**Kick-off: driverless baggage tractor**

Airports can't staff their night peaks, and our ground-support dealers keep asking for a small driverless tractor to shuttle baggage carts between hall and stand. In quiet hours it should also work the grounds with implements the airports already own.

**Hauling**
- It tows 3 t of carts at 12 km/h or more, and runs light at 20 km/h.
- With carts it must climb and hold an 8 % ramp, and stop within 10 m from its towing speed on level, dry concrete.
- The carts' drawbar eyes are up to 40 mm thick, take a 30 mm pin and sit 350 mm above ground. A snatch of the train reaches 20 kN.

**Implements**
- Category 1 to ISO 730, 300 kg at the lower hitch points.
- Driven at 540 rpm from an ISO 500 type 1 stub.

**Size**
- At most 2.6 m long without an implement, 1.6 m wide and 2.0 m high.
- At most 1.3 t ready to work.
- Without carts it must turn end for end inside a 3 m circle.

**Duty**
- Two eight-hour hauling shifts without a stop for energy. The stands have no charging points.
- Inside the hall, 30 minutes at a time with no exhaust.
- Rain, de-icer and 40 °C.
- Site technicians are cleared for 80 V nominal, so any traction circuit uses that.

**People**
- Stop functions to ISO 13849-1, performance level d.
- It must not move while someone is at the hitch.
- Crews must be able to tow a dead tractor clear.

We plan 100 a year. This is a premium product: uptime and repair by dealers with ordinary tools count for more than purchase price, but it isn't a blank cheque. We have a general fabrication and machine shop with paint and final assembly. Regular suppliers cover castings, forgings, mouldings, extrusions, rubber, gears, heat treatment, hydraulics and electronics.

The designer's answer:

**What the ramp and the turn ask**

I size everything at the mass limit: 1.3 t of tractor and 3 t of carts. On 8 %, with 2 % rolling resistance, that needs 4300 × 9.81 × 0.10 = 4.2 kN at the tyres. The tractor's own weight is 12.75 kN, so a grip of 0.33 is enough.

The 3 m circle decides the steering. With a 1020 mm wheelbase, a 1180 mm track and 45° of lock, a steered front axle sweeps its outer wheel round a circle of about 4.9 m. So no wheel steers, and the two sides run at different speeds. The price is scrub. A tyre shares its grip between scrub and drive. At the 0.8 of dry concrete, turning on the spot therefore takes 0.8 × 12.75 kN / 2 × 0.51 m / 0.78 m = 3.3 kN a side, or 1500 N m at 900 mm tyres; the 0.78 m run from the tractor's middle to a wheel. This sizes the drives' peak torque; the ramp sizes their continuous torque.

**Energy for two shifts, and a hall without exhaust**

Hauling on the flat at 12 km/h takes 0.84 kN × 3.3 m/s = 2.8 kW. With losses, electronics and starts I allow 6 kW, or 96 kWh for sixteen hours. An 80 V, 80 Ah battery holds 6.4 kWh and weighs 56 kg, so batteries alone would weigh 840 kg. That breaks the mass limit. A diesel with a mechanical or hydrostatic drive can't work in the hall.

I choose a series hybrid: a 22 kW diesel, a 20 kW flywheel generator and one such battery. The battery gives about 50 minutes at 6 kW from 80 % of its charge. The tank holds about 56 litres up to its vent; at 2.5 kWh of electricity per litre, the two shifts use 38.

**Two sides, each in its own oil**

Four wheel motors are the obvious layout. But one wheel may have to carry its whole side's torque, so each motor would need full size. Two more motors, gearboxes and brakes add about 109 kg; the chains, sprockets and pinions weigh 44 kg. So each side gets one motor and two 16B chains.

| Per side | Continuous | Peak |
|---|---|---|
| Motor | 45 N m | 75 N m |
| After the 12.5:1 gearbox | 530 N m | 890 N m |
| At the wheels, 2:1 chains | 1060 N m | 1780 N m |

Both sides give 4.7 kN continuously, against 4.2 for the ramp. At 3600 rpm the 25:1 ratio gives 24 km/h. If one axle takes everything, its chain pulls 1780 / 0.1215 = 14.6 kN, and the 41.2 mm neck beside the axle's spline sees 130 MPa in shear. On the long chain's axle the pull acts 56 mm out and adds 120 MPa of bending, 255 together. Quenched and tempered 42CrMo4 yields at about 650, but fatigue at the notch has still to be worked out.

Gearbox, motor, brake and encoder together are 467 mm long, and the hull is 550 mm wide between the chain cases. The drives therefore lie one behind the other. The right one is the left one turned half round, so they share every piece.

The chain cases are also the hull's side beams: a 6 mm S355 side plate outside and a 5 mm S235 wall inside. Ground 14.5 mm doublers carry the axle housings and gearboxes, since a welded sheet is not flat enough to seat them. Each housing slides through 22 mm in slots, pushed by a jack screw, to take up chain wear. Apart from drains and breathers, no thread leads into the oil.

**How the pieces are made**

At 100 tractors a year, tooling has little to spread over. Hull and hood are mostly laser-cut and folded sheet, so bends keep standard radii and deep shapes are split. The four axle housings are cast in ductile iron and machined on their seats. The axles are forged, because a 186 mm hub flange on a 50 mm shaft would turn most of a bar into chips. Rim halves are spun from 3 mm S355. The tank is rotomoulded, with two ties moulded through it to hold its broad walls.

Engine, motors, gearboxes, controllers, sensors, bearings and chains are bought.

**A tail with two jobs**

The 30 mm tow pin stands in a jaw with a 54 mm gap. The snatch bends it by 20 kN × 66 mm / 4 = 330 N m, or 124 MPa.

The lift has a 40 mm cylinder, which gives 20.1 kN at 160 bar. Through a 110 mm crank, 230 mm arms and 550 mm links, that is 20.1 × 110 / 550 = 4.0 kN at the balls with the links level. The load is 2.9 kN. Links of that length would stick out while towing, so their rear ends pin in at 400 mm. The take-off has its own 10 kW gearmotor and turns at 540 rpm whatever the wheels do. For implement work its sensor is unplugged and the jaw comes off by four bolts.

**Stopping, and people at the hitch**

A spring-applied 45 N m brake on each motor gives 45 × 25 × 2 / 0.45 = 5.0 kN at the tyres. The loaded ramp pulls 3.4 kN. From 12 km/h the train carries 24 kJ, about 12 kJ a brake, and each brake bears 30. With 0.84 kN of rolling resistance it stops on the level in 24 / 5.8 = 4.1 m, after 1.0 m in the 0.3 s that I allow the brakes to close. From 24 km/h it would be about 48 kJ a brake, and from 15 km/h down the ramp about 41. So the safety controller holds the drives to 12 km/h, and to 10 down a ramp, unless a sensor reports an empty jaw.

Four stop buttons, the radio stop, the charging plug's switch and both brakes' release switches lie in two channels. Each channel drops one contactor, one brake and one torque-off input of every drive. If one fails, a single brake's 2.5 kN won't hold the ramp's 3.4. So one channel must break the plus leads of both brakes and the other their minus leads, which isn't in the model yet. If a brake itself fails, the other needs 61 N m to hold the ramp, not 45, so stronger brakes are needed too. A lidar on the tail panel bars start, turn and lift while someone stands at the hitch, and a lamp with a sounder warns before each. It must also, at level d, stop wheels, lift and take-off if someone steps in while they run, but not for a drawbar or an implement that swings there. That need is missed: a sensor rated for it, and guard fields that tell a person from drawbar and implement, have still to be worked out, and both are to be tested. Two pull handles on the rear plate release the brakes, so a dead tractor can be towed. It must be coupled first, and stay coupled until both handles are back in, because nothing else then holds it.

**Cables, coolant and order of work**

Controllers, relays and converters stand on a deck that is wired on the bench and lowered in over the battery. Long runs are clipped to the chain case lids. The generator's cable makes a loop, so that the set can sway on its rubber mounts. One pump sends 8 l/min through both motors, the controllers' plate and the take-off; 3.3 kW warms it by about 7 K.

The hull is welded and painted first. Then come tail gear, axles, drives and chains, linkage, power plant, deck, hood and wheels. Panels and lid come off with M6 screws for daily service. Lifting the hood means undoing eight bolts, drawing the main fuse and three plugs, and taking off an earth strap, three hoses and the tail pipe. It weighs an estimated 68 kg, so it has threads for two lifting eyes.

**Against the brief**

| Target | Verdict |
|---|---|
| 12 km/h with 3 t; 20 km/h light | Light met by calculation: 24 km/h; with carts the speed limit leaves 12, with nothing to spare: to be tested; the 10 down a ramp misses it |
| Climb and hold 8 % | Met by calculation: 4.7 kN for 4.2; brakes 5.0 kN for 3.4, but only with both closed |
| Stop in 10 m | Calculated 5.1 m from 12 km/h; to be tested |
| Drawbar eye, 20 kN snatch | Eye met: 54 mm gap for 40, 30 mm pin, 350 mm up; pin at 124 MPa, whole jaw to be tested |
| Category 1; 300 kg lift | Balls 683 mm apart and 506 mm behind the stub; estimated 3.9 kN at the worst place, for 2.9; to be tested |
| 540 rpm, type 1 stub | Met: 540 rpm gearmotor, 35 mm stub with six splines |
| 2.6 × 1.6 × 2.0 m | Met: 2.30 × 1.40 × 1.80 m |
| 1.3 t | Estimated 1.18 t with fluids; to be weighed |
| 3 m circle | Sweeps 2.5 m; on dry concrete each gearbox needs 750 N m of its 890 peak; torque to be tested |
| Two shifts; 30 minutes without exhaust | About 38 of 56 litres; about 50 minutes; to be tested |
| 80 V nominal | Met: battery, generator and drives are all 80 V |
| Rain, de-icer, 40 °C | To be tested |
| Performance level d; guarded hitch | Stops: two channels and a rated controller, to be validated once the brakes are changed; hitch missed: the tractor doesn't yet stop for someone who steps in |
| Dead tow | Provided; to be tested |
| Repair with ordinary tools | Standard screws, but the hub seal needs a split ring to drive it; to be tried |
| Cost | Not costed; to be worked out before release |

My own aims were 970 kg dry and 2.2 m. The tractor comes out at an estimated 1115 kg and at 2.30 m, mostly because of the farm linkage and take-off.

Turning on the spot is the weakest point. On dry concrete it needs about 750 N m at each gearbox, which is over the 530 it can hold and under the 890 peak. It is for seconds only, and above a grip of about 0.95 the drives stall.

The same scrub works on the wheels. I estimate that the ends of the disc-to-rim welds last 240,000 to 500,000 wheel turns spent turning on the spot, so they need inspection. A rig test must set how often, and when a wheel is scrapped. One corner of the side plate is estimated at 245 MPa with all loads at once. That is under the 355 yield, but over the 213 I aim for, so the plate must be thickened or its corner eased there.

Going down the 8 % ramp with carts, the train gathers speed for the 0.3 s in which the brakes close. A stop from 12 km/h would put about 27 kJ into each brake, or 33 if the train rolls at 1 % instead of 2. Each bears 30, so the limit drops to 10 km/h while the inertial unit reports a descent. That leaves about 19 kJ, or 23 at 1 %, and that stop must be tested. The brief asks for 12, so either the brakes must bear more or the buyer must agree to 10; I have no answer yet. The 12 km/h limit costs 3 km/h on the flat, where a stop from 15 would put only about 19 kJ into each.

**Open points**

Not yet in the model that follows:

- Needed for its release: hitch guard, brake wiring and strength, speed down a ramp, side plate corner, axle fatigue, cost
- Needed for the first delivery: wheel test, brake test on the ramp

design.py (build123d, millimetres) builds the pieces and their assembly, and ends with product, the parts list, where each made piece names the folder of its shop programs. Its other words: bodies: what moves as one, the first standing still; joins: how the copies of a body hold; joints: a tree, each at 0 in the pose drawn; loops: pins that close a linkage; couples: gears, screws, belts and cables; rolls: how it runs on the floor; cables: drawn only; order: each copy with the way it comes from, and how far; show: about six seconds of the product at work; along: threaded on before the wire is fixed; yearly: how many are made in a year; spec: the ratings, loads, sizes and flows of such a product; drives: what moves each axis; tools: tool points with their payload. Part 1 of 6:

FILE: design.py
"""Driverless, skid-steered series-hybrid mini tractor, fitted out as an airport baggage tug.

Pieces are drawn with x forward, y left and z up, the origin on the ground between the four wheels;
the whole tractor is then turned to face -y.
"""
import math

from build123d import *


X, Y, Z = Vector(1, 0, 0), Vector(0, 1, 0), Vector(0, 0, 1)
CUT = Mode.SUBTRACT
BOTH = (1, -1)  # left, right
HEADING = Rot(0, 0, -90)


def seat(at, way=Z, x=None):
    """A place whose z axis stands out of a face, as a screw's head does."""
    way = Vector(way)
    return Plane(at, x_dir=x or (Y if abs(way.X) > 0.9 else Y.cross(way) if abs(way.Y) < 0.9 else X), z_dir=way).location


def grid(xs, ys, zs, way=Z):
    return [seat((x, y, z), way) for x in xs for y in ys for z in zs]


def circle_of(count, pcd, z, way=Z, start=0):
    return [Rot(0, 0, start + 360 * k / count) * seat((pcd / 2, 0, z), way) for k in range(count)]


def pair(half, middle=0):
    return (middle + half, middle - half)


# ---------------------------------------------------------------- standards
BEND_R = {1.5: 2, 2: 2.5, 3: 3.5, 4: 5, 5: 6.5, 6: 7.5, 10: 22.5}  # inside radius by sheet thickness
PITCH = {3: 0.5, 4: 0.7, 5: 0.8, 6: 1, 8: 1.25, 10: 1.5, 12: 1.75, 14: 2, 16: 2, 20: 2.5}
CLEAR = {3: 3.4, 4: 4.5, 5: 5.5, 6: 6.6, 8: 9, 10: 11, 12: 13.5, 14: 15.5, 16: 17.5}
HEXAGON = {6: (10, 4, 5.2), 8: (13, 5.3, 6.8), 10: (16, 6.4, 8.4), 12: (18, 7.5, 10.8), 14: (21, 8.8, 12.8), 16: (24, 10, 14.8)}  # flats, head, nut
SOCKET = {3: (5.5, 2.5), 4: (7, 3), 5: (8.5, 4), 6: (10, 5), 8: (13, 6), 10: (16, 8), 12: (18, 10)}  # head, key
BUTTON = {4: (7.6, 2.2, 2.5), 6: (10.5, 3.3, 4), 8: (14, 4.4, 5)}  # head, height, key
CIRCLIP = {20: (19, 1.2, 2.6, 4), 22: (21, 1.2, 2.8, 4.2), 45: (42.5, 1.75, 4.7, 6.7)}  # DIN 471: groove, thickness, width, lug
CLINCH = {4: (5.4, 7.9, 2), 6: (8.7, 11, 4)}  # hole, body, height
BOSS = {8: (16, 22, 14.5), 12: (24, 27, 19)}  # blind, so that no thread leads into the oil: diameter, length, thread depth
BOSS_HOLE = {thread: sizes[0] + 0.25 for thread, sizes in BOSS.items()}
GLAND = {12: (15, 21, 7, 18, 5, 4), 20: (25, 27, 8, 26, 6, 10)}  # flats, height, thread length, nut flats, nut height, cable
WIDE_M6, STANDOFF_D, GROMMET_HOLE, SMALL_HOLE, PANEL_HOLE = 7.5, 4.2, 40, 20, 22.5
GASKET_T, GASKET_GAP, PAD_T, PAD_GAP = 5, 3.2, 10, 7  # closed-cell nitrile foam, free and squeezed

# ---------------------------------------------------------------- wheels
TYRE_D, TYRE_W, LUGS, LUG_H, BEAD_GRIP = 900, 220, 20, 24, 2.8  # 8.3-20, lugs a side
TYRE_RIB = (366, 2.5)  # the kerb rib round each sidewall: radius, radius of its section
AXLE_X, AXLE_Z, TRACK = 510, TYRE_D / 2, 1180
RIM_T, RIM_R, RIM_BORE = 3, 6, 424
RIM_D, RIM_W, RIM_TAPER, RIM_SEAT, RIM_FLANGE = 512.8, 140, 5, 31, 22  # ISO 4251-3 rim 5.50F x 20: bead seat diameter, width, seat angle and length, flange height
RIM_HEEL = Vector(RIM_D / 2, RIM_W / 2)
RIM_WELL, RIM_TOE = Vector(233, 27), RIM_HEEL - Vector(math.tan(math.radians(RIM_TAPER)), 1) * RIM_SEAT
RIM_LINE = [(RIM_BORE / 2, 0), (229, 0), RIM_WELL, RIM_TOE, RIM_HEEL, RIM_HEEL + (RIM_FLANGE - 3, 2), RIM_HEEL + (RIM_FLANGE, 12)]  # tyre side of a rim half
VALVE_HOLE = 11.3
VALVE_WAY = Z.cross(RIM_TOE - RIM_WELL)
VALVE_AT = seat((-(RIM_WELL + RIM_TOE).X / 2, 0, (RIM_WELL + RIM_TOE).Y / 2), (-VALVE_WAY.X, 0, VALVE_WAY.Y)) * Pos(0, 0, RIM_T)  # in the middle of the well's shoulder
DISC_T, DISC_R, DISC_CHORD, DISC_LIP, DISC_SPAN = 10, 222, 158, 58, (320, 200)  # thick enough for the side scrub of skid steering, in fatigue
DISC_HOLES = circle_of(3, 278, DISC_T)
STUD_PCD, PILOT_D = 160, 128
STUD_HOLE, STUD_KNURL, STUD_L, NUT_SEAT, WHEEL_NUT_H = 14.5, 14, 45, 23.5, 13  # M14 x 1.5; the nuts' 90 degree cones bear in bare countersinks
LOBE_ANGLE = {1: 85, -1: 0}  # where a lobe of the disc points, for each axle of a side

# ---------------------------------------------------------------- hull
HALF_W, SIDE_T, CASE_T, BELLY_T, NOSE_T, WALL_T, REAR_T = 428, 6, 5, 4, 3, 4, 8
INNER_W = HALF_W - SIDE_T
RAKE, BELT_Z = 5, 798  # the belt line rises toward the nose
BELT = Location((0, 0, BELT_Z), (0, -RAKE, 0))  # the hood's own frame
NOSE_X, TAIL_X, WALL_X = 1113, -712, 700
FLOOR_Z, ARCH_Z = 300, 400
CASE_Y, CASE_Z = 275, 690  # inner wall and roof of the chain cases
NOSE_TOP, TAIL_TOP = [(x, BELT_Z + x * math.tan(math.radians(RAKE))) for x in (NOSE_X, TAIL_X)]
NOSE_LINE = [(WALL_X + WALL_T + 0.3, 462), (960, 485), (1084, 677), NOSE_TOP]
BELLY_LINE = [(TAIL_X + REAR_T, FLOOR_Z), (-420, FLOOR_Z), (-100, ARCH_Z), (100, ARCH_Z), (420, FLOOR_Z), (620, FLOOR_Z), (WALL_X, 440), (WALL_X, 485)]
NOSE_STOP = seat((NOSE_X, 0, NOSE_TOP[1]), (NOSE_TOP[1] - NOSE_LINE[2][1], 0, NOSE_LINE[2][0] - NOSE_X), Y) * Pos(0, -113, 0)
NOSE_HOLE, NOSE_RECESS = 104, (124, 124, 40)
NOSE_FIXINGS = grid(pair(296), pair(27, -3), [0])  # for a bumper or a number plate
NOSE_DRAINS = [seat((NOSE_LINE[0][0], y, NOSE_LINE[0][1]), (NOSE_LINE[0][1] - NOSE_LINE[1][1], 0, NOSE_LINE[1][0] - NOSE_LINE[0][0])) * Pos(14, 0, 0) for y in pair(380)]
COVER_BOLTS = [(-100, 656), (-125, 540), (-295, 540), (-320, 656)]
LID_X, LID_Y, LID_T, COVER_T = 695, (288, 419), 6, 4
LID_MID = sum(LID_Y) / 2
LID_PITCH, LID_ROW = 268, 54
LID_BOLTS = grid([(k - 2.5) * LID_PITCH for k in range(6)], pair(LID_ROW), [0])
LID_TOP = CASE_Z + GASKET_GAP + LID_T
BREATHER_AT = Pos(170, 0, LID_T)  # the front oil well is filled here, the rear one through the inspection cover
OIL_DRAINS = grid(pair(AXLE_X), pair(LID_MID), [FLOOR_Z], -Z)
CLIP_WALL, CLIP_FOOT = 2.3, 1.6
CLIP_RUNS = {(1, 1): (22, 0), (1, -1): (22, -AXLE_X), (-1, 1): (12, -LID_PITCH), (-1, -1): (12, 0)}  # by side and row of lid bolts: size, rear end
RIB_W, RIB_T, RAIL_T = 60, 10, 4  # behind the rear plate
DOUBLER_T, AXLE_DOUBLER_W, GEARBOX_DOUBLER = 14.5, 226, (pair(118), (-154, 118))  # plates under the axle housings and gearboxes, ground flat from 15
SIDE_RIB_W, SIDE_RIB_X = 30, 82  # a pair behind each axle doubler, from belly to case roof
ACCESS_HOLE = 32  # in the case wall, opposite each axle's end bolt
LID_WINDOWS = [(-AXLE_X, 290), (0, 480), (AXLE_X, 290)]  # middle, length
MEMBER_X, MEMBER_W, MEMBER_H, MEMBER_T = (307, -307, -520), 100, 42, 4
MEMBER_NUTS, MEMBER_MOUNTS = grid([31], (-245, -80, 80, 245), [0]), grid([-17], pair(200), [0])
LEDGE_Z, LEDGE_T = 389, 8
SADDLE_X, SADDLE_Z = (800, 925), 522
LUG_U, LUG_Y, LUG_T = (-400, 60, 480, 870), 404, 8  # hood fixings along the belt line

# ---------------------------------------------------------------- axles: z runs outward from the doubler's face
AXLE_D, SEAT_D, SEAL_D, HUB_D, BEARING_OD, BEARING_T = 50, 45, 70, 186, 90, 21.75  # bearing 30210, seal 70 x 90 x 10
AXLE_Y = HALF_W + DOUBLER_T
HUB_FACE = TRACK / 2 - AXLE_Y - RIM_T - DISC_T
HUB_BACK, OUTER_CONE, INNER_CONE, SPROCKET_STOP, SPROCKET_L = HUB_FACE - 16, 98, -44, -64, 64
AXLE_END, END_WASHER, END_TAP = SPROCKET_STOP - SPROCKET_L + 1, (60, 6), 22  # the end bolt clamps the sprocket against its shoulder
SPLINE_M, SPLINE_N, SPLINE_ANGLE, SPLINE_SHIFT = 1.25, 34, 20, 0.8  # involute spline JIS D 2001, 45 x 34 x 1.25
SPLINE_TIP, SPLINE_ROOT = SEAT_D - 0.2 * SPLINE_M, SPLINE_M * (SPLINE_N + 2 * SPLINE_SHIFT - 2.5)  # the hob cuts the root deeper than the standard's
NECK_L, NECK_R = 17, 2  # the hob runs out here
NUT_THREAD = (SPROCKET_STOP, INNER_CONE - 1)  # M50 x 1.5 for a KM10 lock nut
HOUSING_Z, HOUSING_D, HOUSING_T, HOUSING_PCD, HOUSING_CORE, HOUSING_HOLE = (-42, 115), 262, 12, 212, 78, 116
CHAIN_TAKE_UP, DOUBLER_X = 22, AXLE_X + 9  # on a new chain the housing stands 2 from the inner end of its slots
JACK_LUG, JACK_GAP, JACK_L = (40, 34, 12), 5, 50
CUP_SEAT = BEARING_OD - 0.03  # N7
HOUSING_BOLTS = circle_of(6, HOUSING_PCD, HOUSING_T, start=30)
O_RING_D, O_GROOVE = 168, (4, 2.4)  # O-ring 165 x 3

# ---------------------------------------------------------------- drives: z runs outward from the doubler's face
DRIVE_X, DRIVE_Y, DRIVE_Z, GEAR_RATIO = 131, CASE_Y - DOUBLER_T, 560, 12.5
CHAIN_P, ROLLER_D, TOOTH_W, PINION_N, SPROCKET_N = 25.4, 15.88, 16.2, 15, 30  # ISO 606 16B-1
CHAIN_LINKS = {-1: 54, 1: 74}  # to the near and to the far axle
GUIDE, GUIDE_BEVEL, GUIDE_Y = (240, 74, 15), (30, 8), 339
GUIDE_SLOPE = math.degrees(math.atan2(ARCH_Z - FLOOR_Z, BELLY_LINE[2][0] - BELLY_LINE[1][0]))
GUIDES = {s: Rot(0, 0, 90 - 90 * s) * Pos(BELLY_LINE[2][0], GUIDE_Y, ARCH_Z) * Rot(0, -GUIDE_SLOPE, 0) * Pos(-GUIDE[0] / 2, 0, BELLY_T) for s in BOTH}
GUIDE_BOLTS, WIDE_WASHER = grid(pair(70), [23], [GUIDE[2]]), (8.4, 24, 2)
GEARBOX_L, GEARBOX_SPIGOT, GEARBOX_PCD, MOTOR_L, MOTOR_D, BRAKE_L = 140, 160, 200, 220, 192, 77.3
PINION_Z = AXLE_Y + SPROCKET_STOP - SPROCKET_L - DRIVE_Y
BARB_D, JACKET_PORT = 14, Vector(45, -110, GEARBOX_L - DRIVE_Y)  # the coolant goes in and out under the motor, on the tractor's centre line
BRAKE_PLATE_T, BRAKE_GLAND, RELEASE_AT = 11, Vector(0, 90, -56), Rot(0, 0, 140) * Pos(147, 0, -BRAKE_L)
RELEASE_HANDLES = grid([TAIL_X], pair(262), [716], -X)
RELEASE_ARMS, RELEASE_T = (0, 34, BRAKE_L - BRAKE_PLATE_T), 6  # for the wire's sheath, the lever itself, for the switch
RELEASE_SWITCH, SWITCH_GLAND = RELEASE_AT * Pos(-30, 0, RELEASE_ARMS[2] + RELEASE_T) * Rot(0, 0, -140), Vector(0, 14, 30)
GEARBOX_BOLTS = circle_of(6, GEARBOX_PCD, -18, -Z)
MOTOR_BOLTS = circle_of(4, 240, 0, -Z, 45)
BRAKE_BOLTS = circle_of(3, 145, 0, -Z, 30)
ENCODER_BOLTS = circle_of(2, 74, 0, -Z)

# ---------------------------------------------------------------- hood: x along the belt line, z square to it; corners of the inside
SKIN_T, FRAME_T, MASK_T, SEAM = 1.5, 2, 2, 1.5
SKIN_Y = HALF_W - SKIN_T
FRAME_Y = SKIN_Y - FRAME_T
CHIN, CHEEK, BROW = Vector(1115, SKIN_Y, 2), Vector(1084, SKIN_Y, 396), Vector(1169, 208, 657)
PEAK, HIP, HEEL = Vector(387, SKIN_Y, 526), Vector(-515, SKIN_Y, 526), Vector(-712, SKIN_Y, 2)
CROWN = Vector(180, 100, BROW.Z + (BROW.X - 180) * math.tan(math.radians(RAKE)))  # the roof is level
WING = PEAK + (CROWN - PEAK) * 0.7  # where the engine lid's seam starts
ROOF_Z = (BELT * Pos(BROW)).position.Z + SKIN_T
FRONT_DOOR = [(384, 0), (972, 0), (972, 390), (384, 502)]
REAR_DOOR = [(-472, 0), (141, 0), (141, 502), (-472, 502)]
FRONT_SCREWS, REAR_SCREWS = [(401, 24), (954, 24), (954, 365), (401, 460)], [(-454, 24), (124, 24), (124, 460), (-454, 452)]
VENT_D, VENT_PITCH, VENT_ROWS, VENT_Z = 6.5, (15, 14), 13, 239
FRONT_VENTS, REAR_VENTS = (672, 37), (-165, 39)  # middle, columns
FRONT_SLOT = ((955, 967), (154, 332))
REAR_SLOT = [(-596, 150), (-582, 150), (-519, 314), (-533, 314)]
STOP_AT, STOP_WINDOW, STOP_DEPTH = (260, 238), (178, 146), 60
FLAP_DOOR = [(151, 340), (363, 340), (363, 502), (151, 502)]
FLAP_AT, SWITCH_RECESS = (260, 421), (226, 176, 60)  # deep enough for the fuel cap, however it is turned
RECESS_FLOOR = Pos(0, 0, -SWITCH_RECESS[2])
FLAP_PIVOT, FLAP_OPEN = (356.5, SKIN_Y - 4, FLAP_AT[1]), 99
KEYS, CHARGE_AT, CHARGE_D = {"Key switch": Pos(-80, -32), "Reset key switch": Pos(-28, -32)}, Pos(32, -32), 32  # behind the left flap
FUSE_AT, FUSE_BODY, FUSE_SCREWS = Pos(-15, 40), (96, 36), grid(pair(58), [0], [0])  # likewise
FUSE_POLES = [seat((x, 0, -36), -Z, Y.rotate(Axis.Z, -32)) for x in pair(28)]  # their plugs' cables leave toward the deck
FILLER_AT, FILLER_AXIS, FILLER_SCREWS = Pos(-20, -12) * Rot(0, 0, 135), Rot(0, 35, 0), circle_of(3, 78, 0, start=60)  # behind the right flap
FILLER_D, FILLER_ENDS, FILLER_PITCH, CAP_DEPTH, FILLER_VENT = 44, (-55, 34), 3, 14, Vector(0, -40, -30)
SPILL_D, SPILL_T, SPILL_L = 12, 1, 200  # spilt diesel leaves the filler recess at its lowest corner, by a steel pipe to below the silencer and a hose through the belly
SPILL_AT = seat((11 - SWITCH_RECESS[0] / 2, -SWITCH_RECESS[1] / 2, -SWITCH_RECESS[2] / 2), -Y)
SPILL_OUTLET = Pos(60, -250, ARCH_Z + BELLY_T)
BROW_SCREW = seat(CHEEK, (PEAK - CHEEK).cross(BROW - CHEEK), PEAK - CHEEK) * Pos(79, 20, SKIN_T)  # blanks the socket for a guy line's eye
GUARD_AT, GUARD_SCREWS = Pos(300, 313, SKIN_T), grid(pair(55), pair(69), [0])  # on the tail panel
TAIL_STOP, TAIL_LAMP, TAIL_LIDAR = grid([-320], (120, 260, 400), [SKIN_T])  # likewise, for whoever couples the carts
TAIL_LIDAR_SCREWS = grid(pair(24), pair(18), [0])
HINGE_SCREWS = grid([-6], [FRAME_Y - SWITCH_RECESS[2] - FLAP_PIVOT[1]], pair(25), -Y)
TUBES, TUBE, TUBE_T = [(-492, 470), (1020, 55), (1020, 362)], 25, 1.5
RACK = seat((TUBES[1][0] - TUBE / 2 - FRAME_T, 0, (TUBES[1][1] + TUBES[2][1]) / 2), -X, -Y)  # behind the face, across the two front tubes: x to the right, y up
RACK_SIZE = (400, TUBES[2][1] - TUBES[1][1] + TUBE / 2)
FACE = seat((CHIN.X, 0, CHIN.Z), Y.cross(CHEEK - CHIN), Y)  # lower mask: x to the left, y up its inner face
VISOR = seat((CHEEK.X, 0, CHEEK.Z), Y.cross(BROW - CHEEK), Y)  # upper mask
SLOPE = seat((HIP.X, 0, HIP.Z), (CROWN - HIP).cross(Y), -Y)  # engine lid
TAIL = seat((HEEL.X, 0, HEEL.Z), (HIP - HEEL).cross(Y), -Y)
SLOPE_L = math.hypot(CROWN.X - HIP.X, CROWN.Z - HIP.Z)
LID_SCREWS = {"rear": grid(pair(300), [22], [0]), "front": grid(pair(60), [SLOPE_L - 22], [0])}
MASK_STUDS, DISPLAY_STUDS = grid(pair(406), (120, 330), [0], -Z), grid(pair(319), (100, 290), [0], -Z)
DISPLAY_Y, DISPLAY_SIZE = 196, (608, 320)
GLASS_W, GLASS_Y, GLASS_T = 800, (6, 386), 4
GRILLE = [(330, 22), (378, 22), (378, 340), (330, 292)]
LAMP_Y, LAMP_RECESS, LAMP_X = 205, (400, 92, 48), 142
CAMERA_WINDOW, CAMERA_DEPTH, CAMERA_Y, CAMERA_BASE = [(-378, 22), (378, 22), (290, 136), (-290, 136)], 30, 72, 400
CAMERA_STUDS = grid(pair(258), [CAMERA_Y], [-CAMERA_DEPTH - MASK_T], -Z)
VISOR_L, VISOR_BAND, VISOR_GASKET_T, WASHER = math.hypot(BROW.X - CHEEK.X, BROW.Z - CHEEK.Z), 12, 2.5, (6.4, 12, 1.6)  # a washer on each stud limits the gasket's squeeze
VISOR_STUDS = grid(pair(252), [165], [0], -Z) + grid(pair(222), [205], [0], -Z)  # flush, and painted over

# ---------------------------------------------------------------- roof
MAST_X, POST, POST_H, POST_PITCH, MAST_PLATE_T = 940, 40, 140, 90, 4
POSTS = grid(pair(POST_PITCH / 2), pair(POST_PITCH / 2), [0])
POST_ENDS, POST_TAP = [Pos(0, 0, POST_H), seat((0, 0, 0), -Z)], 22
LIDAR_SCREWS = circle_of(3, 36, 0, -Z)
BEARER, BEARER_T = (150, 350, 25), 3  # under the mast
HOIST_AT, HOIST_BAR, HOIST_EYES = Pos(490, 0, 0), (50, 260, 4), grid([0], pair(110), [0])  # two M8 eye bolts go in here, over the hood's centre of mass
BEACON_X, GNSS_X, RADIO_X, GLAND_X, RADIO_TILT = 555, 398, 1056, {20: 746, 12: 780}, 25
BEACON_SCREWS, GNSS_SCREWS = circle_of(3, 56, 0, -Z), circle_of(3, 80, 0, -Z)
WEDGE_SCREWS = grid(pair(25), [0], [0])
RADIO_AT = Pos(0, 0, 58) * Rot(0, RADIO_TILT, 0)
RADIO_SCREWS = {s: grid(pair(30), [48 * s], [-4], Y * s) for s in BOTH}

# ---------------------------------------------------------------- power plant
ENGINE_AT, MOUNT_H = Pos(170, 0, 920), 50  # middle of the flywheel housing's face
FOOT_Z = CASE_Z + MOUNT_H - ENGINE_AT.position.Z
SAE_BOLTS = [seat((0, 0, 0), X) * at for at in circle_of(8, 333.4, 0, start=22.5)]  # SAE 5 housing
GENERATOR_GLAND = seat((55, 47, 190), Y)  # on the left of the terminal box
FILTER_AT, SILENCER_AT = Pos(-190, 130, 270), Pos(-230, -130, 270)
MANIFOLD_BOLTS = grid(pair(36), [0], [0])
PIPE_AT, PIPE_D, PIPE_T, PIPE_RUN, PIPE_R, PIPE_BEND, PIPE_END = SILENCER_AT * Pos(-170, -160, -150), 38, 2, 352, 76, 60, 40  # it blows to the right, away from the hitch
PIPE_FLANGE_T, PIPE_GASKET_T, PIPE_BOLTS = 6, 1.5, grid([0], [0], pair(31), -X)
RADIATOR_AT = Pos((MEMBER_X[1] + MEMBER_X[2]) / 2, 0, CASE_Z)
RADIATOR_Y, FAN_Z = 222, 265
RADIATOR_BOLTS = grid([0], [RADIATOR_Y], (110, 330), Y)
RADIATOR_FEET = grid(pair((MEMBER_X[1] - MEMBER_X[2]) / 2 - MEMBER_NUTS[0].position.X), [MEMBER_NUTS[-1].position.Y], [3])
FAN_SCREWS = grid([-26], pair(190), pair(190, FAN_Z), -X)
COOLER_SCREWS, COOLER_PORTS = grid([26], pair(200), (95, 345), X), grid([42], pair(150), [50], -Z)  # the cooler of motors and controllers stands in the air ahead of the radiator
COOLANT_PUMP_AT, COOLANT_PUMP_BOLTS = Pos(MEMBER_X[1] - MEMBER_NUTS[0].position.X, 0, CASE_Z), grid([0], pair(MEMBER_NUTS[2].position.Y), [0])
COOLANT_PUMP_PORTS = [seat((-48, 72, -30), Y), seat((-20, 35, -53), X)]  # in, out
FUEL_FILTER_AT, FUEL_FILTER_BOLTS = seat((-120, 115, 25), Y), grid(pair(24), [0], [0])
FUEL_FILTER_PORTS = [seat((0, 35, 116)), seat((-56, 35, 20), -X)]  # in, out
DUCT_FRONT, DUCT_BROW, DUCT_REAR, DUCT_TOP, DUCT_Y = -28, -164, -284, 488, RADIATOR_Y + 3
DUCT_BOLTS = grid([RADIATOR_FEET[1].position.X], pair(MEMBER_NUTS[2].position.Y), [SKIN_T])
DUCT_HOLE, DUCT_HOLE_AT = 20, seat((-96.5, DUCT_Y + SKIN_T, FAN_Z), Y)
TANK_X, TANK, TANK_T, TANK_R = 868, (236, 730, 385), 5, 30
TANK_AT = Pos(TANK_X, 0, SADDLE_Z)
TANK_TIES, TIE_D, TIE_R = grid([0], pair(90), [175], X), (50, 70), 12  # moulded through from wall to wall: diameters in the middle and at the mouths, radius of these
INLET_AT, VENT_AT, SENDER_AT, RETURN_AT, OUTLET_AT = grid([0], (-292, -215, 0, 195, 250), [TANK[2]])
INLET_MOUTH, BARB_H, DIP_L = Vector(-50, 0, 38), 26, TANK[2] + 15  # the dip tubes end 6 above the sump's floor
TANK_HOLES = [(50, INLET_AT), (20, VENT_AT), (20, RETURN_AT), (20, OUTLET_AT), (32, SENDER_AT)]
STRAP_BOLTS = grid([0], pair(TANK[1] / 2 + 22), [0])

# ---------------------------------------------------------------- electrics
BATTERY_X, BATTERY = 505, (290, 440, 270)
BATTERY_BOLTS = grid(pair(105), pair(242), [0])
DECK_X, DECK_Y, DECK_T = (325, 740), 270, 4
DECK_Z = CASE_Z + DECK_T
DECK_REAR = [Pos(MEMBER_X[0], 0, 0) * at for at in MEMBER_NUTS]
DECK_FRONT = grid([727], (-205, 0, 205), [0])
POLE_X, POLE_Z, PILLAR_D = 506, 744, 32  # the battery's poles stand on pillars, up through the deck, and are plugged from above
BATTERY_POLES, BATTERY_SIGNAL = [seat((POLE_X, y, POLE_Z), Z, Y) for y in (34, 204)], Pos(POLE_X, -8, 720)  # minus, plus; CAN and charge enable
PLUG_MOUTH = Vector(45, 0, 24)  # where the cable leaves a power plug
BULKHEAD_AT, BULKHEAD_H, BULKHEAD_TOE = seat((358, 0, DECK_Z), X), 680, 110  # x to the left, y up its front face
BULKHEAD_HOLES = [(-165, 86), (-85, 82), (165, 86), (-232, 120), (232, 120)]
GENERATOR_HOLE_AT, GENERATOR_HOLE = Pos(114, 126), 60  # the generator's cable passes the bulkhead aslant, and loosely
SINK_Y, SINK_L, SINK_W, SINK_H, SINK_BASE, SINK_FOOT = 366, 280, 220, 40, 8, 5
SINK_BOLTS = grid(pair(SINK_W - 12), pair(SINK_L / 2 + 12), [0])
COIL_D, COIL_T, COIL_R, COIL_X, COIL_TAIL = 14, 1.5, 28, -232, 35  # the coolant tube runs four times along the plate; its ends point back through the bulkhead
COIL_Z, COIL_RUNS = SINK_H - SINK_BASE - COIL_D / 2, [k * COIL_R for k in (-3, -1, 1, 3)]
COIL_HOLES = grid([COIL_X], COIL_RUNS[::3], [0])
COIL_ENDS = grid([COIL_X], COIL_RUNS[::3], [COIL_Z - COIL_R - COIL_TAIL], -Z)  # in at the bottom, out at the top
CONTROLLERS = grid((-165, -55, 55, 165), [0], [SINK_H])
CONTROLLER_BOLTS = grid(pair(33), pair(120), [0])
RELAY_AT, RELAY, RELAY_SCREWS = Pos(10, 555, 0), (70, 44, 45), grid(pair(43), [0], [0])
HOOD_SOCKET_AT, HOOD_SOCKET, HOOD_SOCKET_SCREWS, HOOD_PLUG_H = Pos(160, 555, 0), (94, 44, 75), grid(pair(55), pair(14), [0]), 85
CONVERTERS, CONVERTER_SCREWS = grid(pair(120), [625], [0]), grid(pair(92), [0], [0])
BULKHEAD_NUTS = [at * screw for at, screws in ((RELAY_AT, RELAY_SCREWS), (HOOD_SOCKET_AT, HOOD_SOCKET_SCREWS), *[(at, CONVERTER_SCREWS) for at in CONVERTERS]) for screw in screws]
BUS_AT, BUS, BUS_SCREWS = Pos(445, 0, 0), (64, 436, 46), grid([0], pair(228), [0])
BUS_FEEDS, BUS_LIFT = grid([BUS[0] / 2 + 12], (100, 172), [24], X), Pos(-18, 200, BUS[2] + 14)  # glands: minus and plus in, power pack out
CONTACTOR_BOX_AT, CONTACTOR_BOX, BOX_T = Pos(655, 151, 0), (115, 156, 92), 3
CONTACTOR_LID_SCREWS = grid(pair(CONTACTOR_BOX[0] / 2 - 6), pair(CONTACTOR_BOX[1] / 2 - 6), [CONTACTOR_BOX[2]])
POWER_ENTRIES = grid([-CONTACTOR_BOX[0] / 2], (-51, -21, 21, 51), [74], -X)
LEAD_ENTRIES = grid((40, 20), [-CONTACTOR_BOX[1] / 2], [74], -Y) + grid([CONTACTOR_BOX[0] / 2], [36], [30], X)
CONTACTORS, CONTACTOR_SCREWS = grid([0], pair(36), [BOX_T]), grid(pair(40), [0], [0])
FUSE_BLOCK_AT, FUSE_BLOCK, FUSE_BLOCK_SCREWS = Pos(550, 50, 0), (40, 44, 30), grid([0], pair(29), [0])
EARTH_COLLAR, HULL_EARTH, HOOD_EARTH = 7, seat((-280, -INNER_W, 735), Y), BELT * seat((-280, -FRAME_Y, 24), Y)
STARTER_AT, STARTER = Pos(620, -140, 0), (175, 242, 190)  # EN 50342 size L2; it lifts out through the right front panel's opening
CLAMP_T, CLAMP_W = 2, 40
CLAMP_SCREWS = grid(pair(STARTER[0] / 2 + 18), [0], [0])
SHELF_AT, SHELF_L, SHELF_Y, SHELF_H = Pos(644, 130, 0), 144, 106, 250
SHELF_SCREWS = grid(pair(45), pair(SHELF_Y + 17), [0])
COMPUTER_AT, COMPUTER_FEET = Pos(95, -40, 0) * Rot(0, 0, 90), grid(pair(92), pair(84), [0])
BOARD_AT, BOARD, BOARD_T = Rot(0, 0, -90), (150, 100), 1.6
BOARD_HOLES = grid(pair(70), pair(45), [0]) + grid([0], pair(32), [0])
SOCKET_Y, SOCKET_STEP, SOCKET_ENDS = 43, 3.81, 2.8
SOCKET_ROWS = {1: {"supply": 4, "engine": 2, "contactors": 5, "nose stop": 4, "safety": 12},
               -1: {"lift": 3, "right brake": 2, "right release": 4, "hood": 10, "drives": 3, "left release": 4, "left brake": 2}}  # pins
SOCKET_CABLES = {"supply": 7, "contactors": 6, "safety": 8, "hood": 8}  # the others are 5 thick


def socket_row(s):
    """The middles of one row of the stop board's sockets, which stand side by side."""
    widths = [pins * SOCKET_STEP + SOCKET_ENDS for pins in SOCKET_ROWS[s].values()]
    return {name: (round(sum(widths[:k]) + (widths[k] - sum(widths)) / 2, 1), s * SOCKET_Y) for k, name in enumerate(SOCKET_ROWS[s])}


BOARD_SOCKETS = {**socket_row(1), **socket_row(-1)}
BOARD_COVER, BOARD_COVER_SCREWS = (BOARD[0] + 14, BOARD[1] + 26, 45), grid(pair(92), pair(50), [0])
SAFETY_AT, SAFETY, SAFETY_SCREWS = seat((0, -SHELF_Y, 146), -Y), (136, 90, 36), grid(pair(55), pair(53), [0])
SWITCH_BOX_AT, SWITCH_BOX, SWITCH_BOX_SCREWS = seat((0, SHELF_Y, 146), Y), (136, 120, 36), grid(pair(55), pair(68), [0])
IMU_AT, IMU_SCREWS = Pos(505, -70, 0), grid([0], pair(35), [0])
MODEM_AT, MODEM_SCREWS = Pos(95, 105, 0), grid(pair(54), [0], [0])
JUNCTION_AT, JUNCTION, JUNCTION_SCREWS = Pos(-105, -50, 0), (150, 160, 70), grid(pair(82), pair(60), [0])
RACK_NUTS = [at * screw for at, screws in ((COMPUTER_AT, COMPUTER_FEET), (MODEM_AT, MODEM_SCREWS), (JUNCTION_AT, JUNCTION_SCREWS)) for screw in screws]

# ---------------------------------------------------------------- tow jaw, take-off and category 1 linkage
TOW_X, TOW_Z, TOW_GAP, TOW_T, TOW_BASE_T, TOW_PIN_D, TOW_PIN_L = -1060, 350, 54, 12, 15, 30, 100
TOW_BOLTS = grid([TAIL_X], pair(68), (332, 388), -X)
TOW_CLIP_Z, TOW_CLIP_HOLE = TOW_GAP + 2 * TOW_T + 3.6, 6.5
TOW_HANDLE_D, TOW_HANDLE_L, TOW_HANDLE_Z = 12, 160, 14
PTO_AT, PTO_BOLTS = seat((TAIL_X + REAR_T, 0, 515), -X, -Y), grid(pair(75), pair(75), [0])
PTO_PORTS = [seat((55, -45, -370), -Z), seat((95, 60, -332), X)]  # coolant in, out
PTO_COLLAR = (60, 10, 18)  # M60 x 1.5 for the cap: diameter, from, to
PUMP_AT, PUMP_BOLTS, PUMP_PORTS = seat((TAIL_X + REAR_T, -210, 520), -X, -Y), grid(pair(41), [0], [0]), grid([0], (-36, 0, 36), [0])
PIVOT_X, LINK_Z, ROCK_Z = TAIL_X - 42, 475, 675
LINK_L, LINK_H, LINK_T, ARM_L, CRANK_L, FORK_T = 400, 56, 15, 230, 110, 10
LINK_OUT, SLIDE_T, SLIDE_ENDS = 150, 8, (57, 364)  # drawn pushed in, for towing; pinned out, the balls lie 506 behind the take-off and go from 200 to 820 high, as ISO 730 asks
BALL_D, BALL_W, BALL_BORE, BALL_STEM, STEM_H = 44, 35, 22.4, 55, 48
LINK_Y = (683 + BALL_W) / 2  # ISO 730: 683 between the balls
FORK_GAP, PIN_D, PIN_HOLE, TOP_PIN_D, TOP_HOLE = LINK_T + 1, 19.9, 20, 19, 19.25
LINK_PIN_D, LINK_HOLE = 21.9, 22
PIN_GRIP, LINK_GRIP, TOP_GRIP = FORK_GAP + 2 * FORK_T, BALL_W + 1 + 2 * FORK_T, 45 + 2 * FORK_T
STRAP_L, SPACER, ROD_END_L = 76, (30, 50, 40), 112  # each lift rod screws 12 in or out, which levels the balls by 57 either way
STAY_X, STAY_Y, STAY_W = 320, 246, (20, 23)  # a stay's front eye lies on the links' pivot axis; let out, it swings its ball aside
ROCK_D, ROCK_L = 50, 2 * LINK_Y + LINK_GRIP + 16
BLOCK_W, BLOCK_H, BLOCK_BORE, BLOCK_PITCH = 30, 110, ROCK_D + 0.3, 80
NIPPLE_AT = seat((TAIL_X - PIVOT_X, 0, 0), X)
BLOCK_Y = LINK_Y - LINK_GRIP / 2 - 1 - BLOCK_W / 2
BLOCK_BOLTS = grid([TAIL_X], pair(BLOCK_Y), pair(BLOCK_PITCH / 2, ROCK_Z), -X)
RAM_Y, RAM_Z, RAM_CLOSED, RAM_STROKE = 200, 325, 277.5, 125
RAM_LEAN = math.degrees(math.asin(CRANK_L / (ROCK_Z - RAM_Z)))  # with the links level the crank stands square to the cylinder
RAM_AT = Pos(PIVOT_X, RAM_Y, RAM_Z) * Rot(0, -RAM_LEAN, 0)
TOP_LINK_AT, TOP_LINK_L = Pos(-770, 0, 915) * Rot(0, 202, 0), 400  # an upright 460 mast needs 526 to 552 in work
TOP_PINS = [(TOP_LINK_AT * Pos(x, 0, z)).position for x, z in ((0, 0), (25.6, 95), (-25.6, 95))]  # its pivot, and the two pins that stow it
LINCH_Z, LINCH_HOLE = TOP_GRIP + 6, 5  # these pins are drawn by hand
DRAWBAR_BEAM = 18  # from the sensor's foot to its axis; the web stands that far to the right of the pin
DRAWBAR_SENSOR_AT, DRAWBAR_SENSOR, DRAWBAR_SCREWS = seat((112, -DRAWBAR_BEAM, 0), Y), (36, 26, 28), grid(pair(26), [0], [0])  # on the web, between the jaws
DRAWBAR_LEAD = seat((TAIL_X + REAR_T, 26, TOW_Z), X)


# ---------------------------------------------------------------- features, each added to the part being built
def block(xs, ys, zs, r=0, along=Axis.Z, mode=Mode.ADD):
    """A box between limits, its edges along one axis rounded."""
    box = Solid.make_box(*(abs(a - b) for a, b in (xs, ys, zs)), Plane((min(xs), min(ys), min(zs))))
    add(box.fillet(r, box.edges().filter_by(along)) if r else box, mode=mode)


def rod(d, start, end, mode=Mode.ADD):
    way = Vector(end) - Vector(start)
    add(Solid.make_cylinder(d / 2, way.length, Plane(start, z_dir=way)), mode=mode)


def disc(d, low, high, mode=Mode.ADD):
    rod(d, (0, 0, low), (0, 0, high), mode)


def holes(d, places, depth=20, above=20):
    """Holes from above each place down to depth under it."""
    add([Solid.make_cylinder(d / 2, depth + above, Plane(at).offset(-depth)) for at in places], mode=CUT)


def outline(corners, r=0):
    face = Face(Wire.make_polygon([Vector(*p) for p in corners]))
    face = face if face.normal_at().Z > 0 else -face
    return face.fillet_2d(r, face.vertices()) if r else face


def oblong(xs, ys):
    return [(xs[0], ys[0]), (xs[1], ys[0]), (xs[1], ys[1]), (xs[0], ys[1])]


def prism(face, plane, low, high, mode=Mode.ADD):
    """A flat shape, extruded between two heights over a plane."""
    plane = plane if isinstance(plane, Plane) else Plane(plane)
    extrude(face.moved(plane.offset(low).location), high - low, dir=plane.z_dir, mode=mode)


def across(face, y0, y1, mode=Mode.ADD):
    """A shape drawn in x and z, extruded from y0 to y1."""
    prism(face, Plane.XZ, -max(y0, y1), -min(y0, y1), mode)


def turned(profile, mode=Mode.ADD):
    """A profile of (radius, z), revolved about z."""
    face = outline(profile) if isinstance(profile, list) else profile
    revolve(face.moved(Plane.XZ.location), Axis.Z, mode=mode)


def bent_line(points, t, depth, r=None):
    """The edges that lie depth to the left of a line of corners, in a sheet that is t thick on that side."""
    points, r = [Vector(*p) for p in points], r or BEND_R[t]
    ways = [(b - a).normalized() for a, b in zip(points, points[1:])]
    at, edges = points[0] + Z.cross(ways[0]) * depth, []
    for corner, a, b in zip(points[1:], ways, ways[1:]):
        turn = math.atan2(a.cross(b).Z, a.dot(b))
        back = (r + t if turn > 0 else r) * math.tan(abs(turn) / 2)
        start, end = corner - a * back + Z.cross(a) * depth, corner + b * back + Z.cross(b) * depth
        edges += [Edge.make_line(at, start), Edge.make_tangent_arc(start, a, end)]
        at = end
    return edges + [Edge.make_line(at, points[-1] + Z.cross(ways[-1]) * depth)]


def strip(points, t, r=None):
    """The section of a bent sheet that lies to the left of a line of corners."""
    near, far = bent_line(points, t, 0, r), bent_line(points, t, t, r)
    return Face(Wire([*near, *far, Edge.make_line(near[0] @ 0, far[0] @ 0), Edge.make_line(near[-1] @ 1, far[-1] @ 1)]))


def hat(half, height, foot):
    """The underside of a strap: two feet, two legs and a top."""
    return [(-half - foot, 0), (-half, 0), (-half, height), (half, height), (half, 0), (half + foot, 0)]


def trimmed(corners, origin, way):
    """What is left of a facet beyond a plane."""
    kept = []
    for p, q in zip(corners, corners[1:] + corners[:1]):
        a, b = (p - origin).dot(way), (q - origin).dot(way)
        kept += [p] * (a > -1e-6) + ([p + (q - p) * (a / (a - b))] if a * b < -1e-6 else [])
    return kept


def folded(base, flanges, t, out):
    """A sheet laid on the out side of a base facet and its flanges; each flange is bent along its first two corners."""
    base = [Vector(p) for p in base]
    normal = (base[1] - base[0]).cross(base[2] - base[1]).normalized()
    normal *= math.copysign(1, normal.dot(Vector(out)))
    solids, bends = [], []
    for flange in ([Vector(p) for p in corners] for corners in flanges):
        hinge, edge = flange[0], (flange[1] - flange[0]).normalized()
        a, b = [(v - edge * v.dot(edge)).normalized() for v in (hinge - sum(base, Vector()) / len(base), flange[2] - hinge)]
        angle, axis, away = a.get_angle(b), a.cross(b), b.dot(normal) < 0
        radius = BEND_R[t] + (0 if away else t)
        back = radius * math.tan(math.radians(angle / 2))
        base, flange = trimmed(base, hinge - a * back, -a), trimmed(flange, hinge + b * back, b)
        solids.append(Solid.extrude(Face(Wire.make_polygon(flange)), normal.rotate(Axis((0, 0, 0), axis), angle) * t))
        root = [(p - hinge).dot(edge) for p in flange if abs((p - hinge).dot(b) - back) < 1e-4]
        bends.append((hinge - a * back, a, edge, root, Axis(hinge - a * back + normal * (-radius if away else radius), axis), angle))
    for start, a, edge, root, axis, angle in bends:
        span = [(p - start).dot(edge) for p in base if abs((p - start).dot(a)) < 1e-4]
        p, q = start + edge * max(min(span), min(root)), start + edge * min(max(span), max(root))
        solids.append(Solid.revolve(Face(Wire.make_polygon([p, q, q + normal * t, p + normal * t])), angle, axis))
    add(Solid.extrude(Face(Wire.make_polygon(base)), normal * t))
    if solids:
        add(solids)


def pan(corners, depth, t):
    """An open tray: its rim lies on z = 0 round the corners, its floor depth below. The walls meet, and are welded tight from rim to floor."""
    floor, walls = [Vector(x, y, -depth) for x, y in corners], []
    for p, q in zip(floor, floor[1:] + floor[:1]):
        way, r = (q - p).normalized(), BEND_R[t]
        relief = 3 * r if way.X and way.Y else r  # a slanted wall's bend stops short, so that the punch clears its neighbours
        end = [(relief, 0), (relief, r), (0.2, r + 1), (0.2, depth)]
        walls.append([p + way * relief, *[q - way * inset + Z * h for inset, h in end], *[p + way * inset + Z * h for inset, h in end[:0:-1]]])
    folded(floor, walls, t, -Z)


def other(p):
    """The same corner on the right side."""
    return Vector(p.X, -p.Y, p.Z)


def on(base, places, lift=0):
    """Places on a piece that stands at base, lifted off their face."""
    return [base * at * Pos(0, 0, lift) for at in places]


def behind(places, depth):
    """The same places, seen from the far side of a wall."""
    return [at * Pos(0, 0, -depth) * Rot(180, 0, 0) for at in places]


def right_hand(part):
    with BuildPart() as twin:
        mirror(part, Plane.XZ)
    return twin.part


# ---------------------------------------------------------------- hull
def cover_shape(margin):
    """The inspection cover's outline, margin outside its bolts."""
    with BuildSketch() as shape:
        add(outline(COVER_BOLTS))
        offset(amount=margin, kind=Kind.INTERSECTION)
        fillet(shape.vertices(), 10)
    return shape.sketch


def cover_bolts(y):
    return [seat((x, y, z), Y) for x, z in COVER_BOLTS]


def make_side_plate():
    with BuildPart() as plate:
        with BuildSketch(Plane.XZ):
            add(outline([(TAIL_X, FLOOR_Z), *BELLY_LINE[1:-1], *NOSE_LINE, TAIL_TOP]))
            with Locations((DOUBLER_X, AXLE_Z), (-DOUBLER_X, AXLE_Z)):
                SlotCenterToCenter(CHAIN_TAKE_UP, HOUSING_HOLE + 12, mode=CUT)
            add(cover_shape(-14), mode=CUT)
        extrude(amount=SIDE_T / 2, both=True)
        holes(BOSS_HOLE[8], cover_bolts(0))
    return plate.part


def make_axle_doubler(stock=0):
    """Welded tight round its edge and its hole, so that no thread leads into the oil."""
    with BuildPart() as doubler:
        with BuildSketch(Plane.XY.offset(-DOUBLER_T)) as shape:
            RegularPolygon(AXLE_DOUBLER_W / 2, 6, major_radius=False, rotation=30)
            fillet(shape.vertices(), 30)
            SlotCenterToCenter(CHAIN_TAKE_UP, HOUSING_HOLE, mode=CUT)
        extrude(amount=DOUBLER_T + stock)
        holes(14, on(Pos(0, 0, -HOUSING_T), HOUSING_BOLTS))
    return doubler.part


def make_gearbox_doubler(stock=0):
    """Reaches from the belly to the case's roof, which take the overhung pull of the chains."""
    with BuildPart() as doubler:
        block(*GEARBOX_DOUBLER, (-stock, DOUBLER_T), 20)
        holes(GEARBOX_SPIGOT + 0.4, [Pos()])
        holes(12, GEARBOX_BOLTS, 40)
    return doubler.part


def make_side_rib():
    with BuildPart() as rib:
        block(pair(RIB_T / 2), pair(SIDE_RIB_W / 2), (FLOOR_Z + BELLY_T, CASE_Z - CASE_T))
    return rib.part


def make_jack_lug():
    """Its screw pushes the axle housing along the slots, to tighten the chain."""
    (width, height, t), foot = JACK_LUG, -DOUBLER_T - HOUSING_T / 2
    with BuildPart() as lug:
        block((foot, foot + height), pair(width / 2), (-t, 0))
        holes(12, [Pos()])
    return lug.part


def make_belly_plate():
    with BuildPart() as belly:
        across(strip(BELLY_LINE, BELLY_T), -INNER_W, INNER_W)
        holes(20, grid(pair(AXLE_X), [0], [FLOOR_Z]))  # water drains
        holes(CLEAR[12], OIL_DRAINS)
        for at in GUIDES.values():
            holes(BOSS[8][0] + 0.1, on(at, GUIDE_BOLTS))
        holes(SMALL_HOLE, [SPILL_OUTLET])
    return belly.part


def make_nose_plate():
    with BuildPart() as nose:
        across(strip(NOSE_LINE, NOSE_T), -INNER_W, INNER_W)
        holes(NOSE_HOLE, [NOSE_STOP])
        holes(CLEAR[8], on(NOSE_STOP, NOSE_FIXINGS))
        holes(12, NOSE_DRAINS)
    return nose.part


def make_nose_recess():
    with BuildPart() as recess:
        pan(oblong(pair(NOSE_RECESS[0] / 2), pair(NOSE_RECESS[1] / 2)), NOSE_RECESS[2], 2)
        disc(PANEL_HOLE, -60, 0, CUT)
    return recess.part


def make_front_wall():
    with BuildPart() as wall:
        across(strip([(DECK_X[1] + 2, CASE_Z), (WALL_X, CASE_Z), (WALL_X, 455)], WALL_T), -INNER_W, INNER_W)
        holes(CLEAR[6], on(Pos(0, 0, CASE_Z), DECK_FRONT))
        holes(14, on(Pos(0, 0, CASE_Z) * STARTER_AT, CLAMP_SCREWS[:1]))  # room for a nut of the deck
        prism(outline(oblong(pair(230), (515, 650)), 30), Plane.YZ, WALL_X - 1, WALL_X + WALL_T + 1, CUT)
    return wall.part


def make_rear_plate():
    with BuildPart() as plate:
        half = [(INNER_W, FLOOR_Z), (INNER_W, 735), (85, 735), (55, 900)]
        prism(outline(half + [(-y, z) for y, z in half[::-1]]), Plane.YZ, TAIL_X, TAIL_X + REAR_T)
        holes(CLEAR[16], TOW_BOLTS)
        holes(BOSS_HOLE[12], BLOCK_BOLTS)
        holes(CLEAR[12], on(PTO_AT, PTO_BOLTS) + RELEASE_HANDLES)
        holes(90, [PTO_AT])
        holes(CLEAR[10], on(PUMP_AT, PUMP_BOLTS))
        holes(26, on(PUMP_AT, PUMP_PORTS))
        holes(SMALL_HOLE, [DRAWBAR_LEAD])
    return plate.part


def make_rear_rib():  # backs the lift cylinder's lug
    with BuildPart() as rib:
        block((0, RIB_W), pair(RIB_T / 2), (FLOOR_Z + BELLY_T, CASE_Z - RIB_W))
    return rib.part


def square_tube(size, wall, half):
    with BuildPart() as tube:
        with BuildSketch(Plane.XZ):
            RectangleRounded(size, size, 2 * wall)
            RectangleRounded(size - 2 * wall, size - 2 * wall, wall, mode=CUT)
        extrude(amount=half, both=True)
    return tube.part


def make_rear_rail():  # takes the top link's pull and its moment to the case walls
    return square_tube(RIB_W, RAIL_T, CASE_Y)


def make_rear_gusset():  # stands on the rail behind a top link cheek
    with BuildPart() as gusset:
        across(outline([(0, 0), (RIB_W - 2 * RAIL_T, 0), (RIB_W - 2 * RAIL_T, 12), (8, 80), (0, 80)]), *pair(RIB_T / 2))
    return gusset.part

def lid_windows():
    with BuildSketch() as windows:
        for x, length in LID_WINDOWS:
            with Locations((x, 0)):
                RectangleRounded(length, 88, 12)
        with Locations(*LID_BOLTS):
            Circle(14, mode=CUT)
    return windows.sketch


def case_wall(drive_x):
    with BuildPart() as wall:
        prism(strip([(INNER_W, CASE_Z), (CASE_Y, CASE_Z), (CASE_Y, FLOOR_Z)], CASE_T), Plane.YZ, TAIL_X + REAR_T, WALL_X)
        floor = bent_line(BELLY_LINE, BELLY_T, BELLY_T)
        first, last = floor[0] @ 0, floor[-1] @ 1
        under = Wire.make_polygon([last, last + X * 20, (last.X + 20, 0), (first.X, 0), first], close=False)
        across(Face(Wire([*floor, *under.edges()])), 0, HALF_W, CUT)
        holes(GEARBOX_SPIGOT + 12, [seat((drive_x, CASE_Y, DRIVE_Z), Y)])
        holes(ACCESS_HOLE, grid(pair(AXLE_X), [CASE_Y], [AXLE_Z], Y))
        holes(BOSS_HOLE[8], on(Pos(0, LID_MID, CASE_Z), LID_BOLTS))
        prism(lid_windows(), Pos(0, LID_MID, CASE_Z), -10, 10, CUT)
    return wall.part


def make_left_case_wall():
    return case_wall(DRIVE_X)


def make_right_case_wall():
    return right_hand(case_wall(-DRIVE_X))


def make_case_lid():
    with BuildPart() as lid:
        block(pair(LID_X), pair(LID_Y[1] - LID_MID), (0, LID_T), 8)
        holes(CLEAR[8], LID_BOLTS)
        holes(CLEAR[10], [BREATHER_AT])
    return lid.part


def make_lid_gasket():
    with BuildPart() as gasket:
        block(pair(LID_X), pair(LID_Y[1] - LID_MID), pair(GASKET_T / 2), 8)
        holes(BOSS_HOLE[8], LID_BOLTS)
        prism(lid_windows(), Plane.XY, -10, 10, CUT)
    return gasket.part


def make_inspection_cover():
    with BuildPart() as cover:
        across(cover_shape(14), *pair(COVER_T / 2))
        holes(CLEAR[8], cover_bolts(0))
    return cover.part


def make_cover_gasket():
    with BuildPart() as gasket:
        across(cover_shape(14), *pair(GASKET_T / 2))
        across(cover_shape(-14), *pair(5), CUT)
        holes(BOSS_HOLE[8], cover_bolts(0))
    return gasket.part


def tap_bore(thread, tapped):
    """The tap drill of a blind thread, and the depth of its point."""
    drill = round(thread - PITCH[thread] + 0.01, 1)
    return drill, round(tapped + 1.6 * PITCH[thread] + 0.3 * drill, 1)


def blind_thread(thread, tapped, at):
    drill, point = tap_bore(thread, tapped)
    holes(drill, [at], point - 0.3 * drill, 0)
    holes(thread, [at], tapped, 0)
    add(Solid.make_cone(0, drill / 2, 0.3 * drill, Plane(at).offset(-point)), mode=CUT)


def blind_boss(thread):
    """Stands in a hole of the hull, welded all round from behind; its mouth lies on z = 0."""
    d, length, tapped = BOSS[thread]
    with BuildPart() as boss:
        disc(d, -length, 0)
        blind_thread(thread, tapped, Pos())
    return boss.part


def make_boss_m8():
    return blind_boss(8)


def make_boss_m12():
    return blind_boss(12)


def channel(width, height):
    return [(width / 2, -height), (width / 2, 0), (-width / 2, 0), (-width / 2, -height)]


def make_cross_member():
    with BuildPart() as member:
        across(strip(channel(MEMBER_W, MEMBER_H), MEMBER_T), -CASE_Y, CASE_Y)
        holes(CLEAR[6], MEMBER_NUTS)
        holes(CLEAR[10], MEMBER_MOUNTS)
    return member.part


def make_battery_ledge():
    with BuildPart() as ledge:
        block(pair(130), (215, CASE_Y), (-LEDGE_T, 0))
        holes(8, BATTERY_BOLTS)
    return ledge.part


def make_tank_saddle():
    with BuildPart() as saddle:
        across(strip(channel(50, 26), 3), -INNER_W, INNER_W)
        holes(CLEAR[6], STRAP_BOLTS)
    return saddle.part


def make_hood_lug():
    with BuildPart() as lug:
        prism(outline([(-30, INNER_W - LUG_Y), (-14, -15), (14, -15), (30, INNER_W - LUG_Y)]), Plane.XY, -LUG_T, 0)
        holes(8, [Pos()])
    return lug.part


# ---------------------------------------------------------------- wheels
def make_rim_half():
    with BuildPart() as rim:
        turned(strip(RIM_LINE, RIM_T, RIM_R))
    return rim.part


def make_valve_rim_half():
    with BuildPart() as rim:
        add(make_rim_half())
        holes(VALVE_HOLE, [VALVE_AT], 6, 3)
    return rim.part


def wheel_blank():
    """Three lobes, with a stiffening lip folded inboard along each side. The folds run out along the rim, and leave no notch for a crack to start from."""
    r, chord = BEND_R[DISC_T], DISC_CHORD - DISC_T
    flat, (root, tip) = chord - r, [span / 2 for span in DISC_SPAN]
    reach = math.sqrt(DISC_R ** 2 - flat ** 2)
    with BuildPart() as lip:
        loft([Pos(flat, 0, -r) * Rot(0, angle - 90, 0) * outline(oblong((r - 5, r + DISC_T + 5), pair(reach + (root - reach) * angle / 90))) for angle in range(0, 91, 15)])
        across(strip([(0, 0), (chord, 0), (chord, -DISC_LIP)], DISC_T), *pair(DISC_R), Mode.INTERSECT)
        prism(outline([(-root, -r), (root, -r), (tip, -DISC_LIP), (-tip, -DISC_LIP)]), Plane.YZ, chord, DISC_CHORD)
    with BuildPart() as wheel:
        with BuildSketch():
            RegularPolygon(flat, 3, major_radius=False)
            Circle(DISC_R, mode=Mode.INTERSECT)
        extrude(amount=DISC_T)
        with PolarLocations(0, 3, 60):
            add(lip.part)
        holes(PILOT_D + 0.4, [Pos()])
        holes(10, DISC_HOLES)
    return wheel.part


def make_wheel_disc():
    with BuildPart() as wheel:
        add(wheel_blank())
        with Locations(*circle_of(6, STUD_PCD, DISC_T)):
            CounterSinkHole(CLEAR[14] / 2, NUT_SEAT / 2, DISC_T, 90)
    return wheel.part


def tyre_section(bead, wall):
    """The carcass from bead to bead, or the room that lies wall inside it."""
    wide, shoulder = (352, TYRE_W / 2 - wall), Vector(410 - wall, 74 - wall / 2)
    with BuildSketch() as section:
        with BuildLine():
            add(bead)
            TangentArc(wide, bead[-1] @ 1, tangent=(-1, 0))
            TangentArc(wide, shoulder, tangent=(1, 0))
            mirror(about=Plane.XZ)
            ThreePointArc(shoulder, (TYRE_D / 2 - LUG_H - wall, 0), other(shoulder))
            Line(bead[0] @ 0, other(bead[0] @ 0))
        make_face()
    return section.sketch
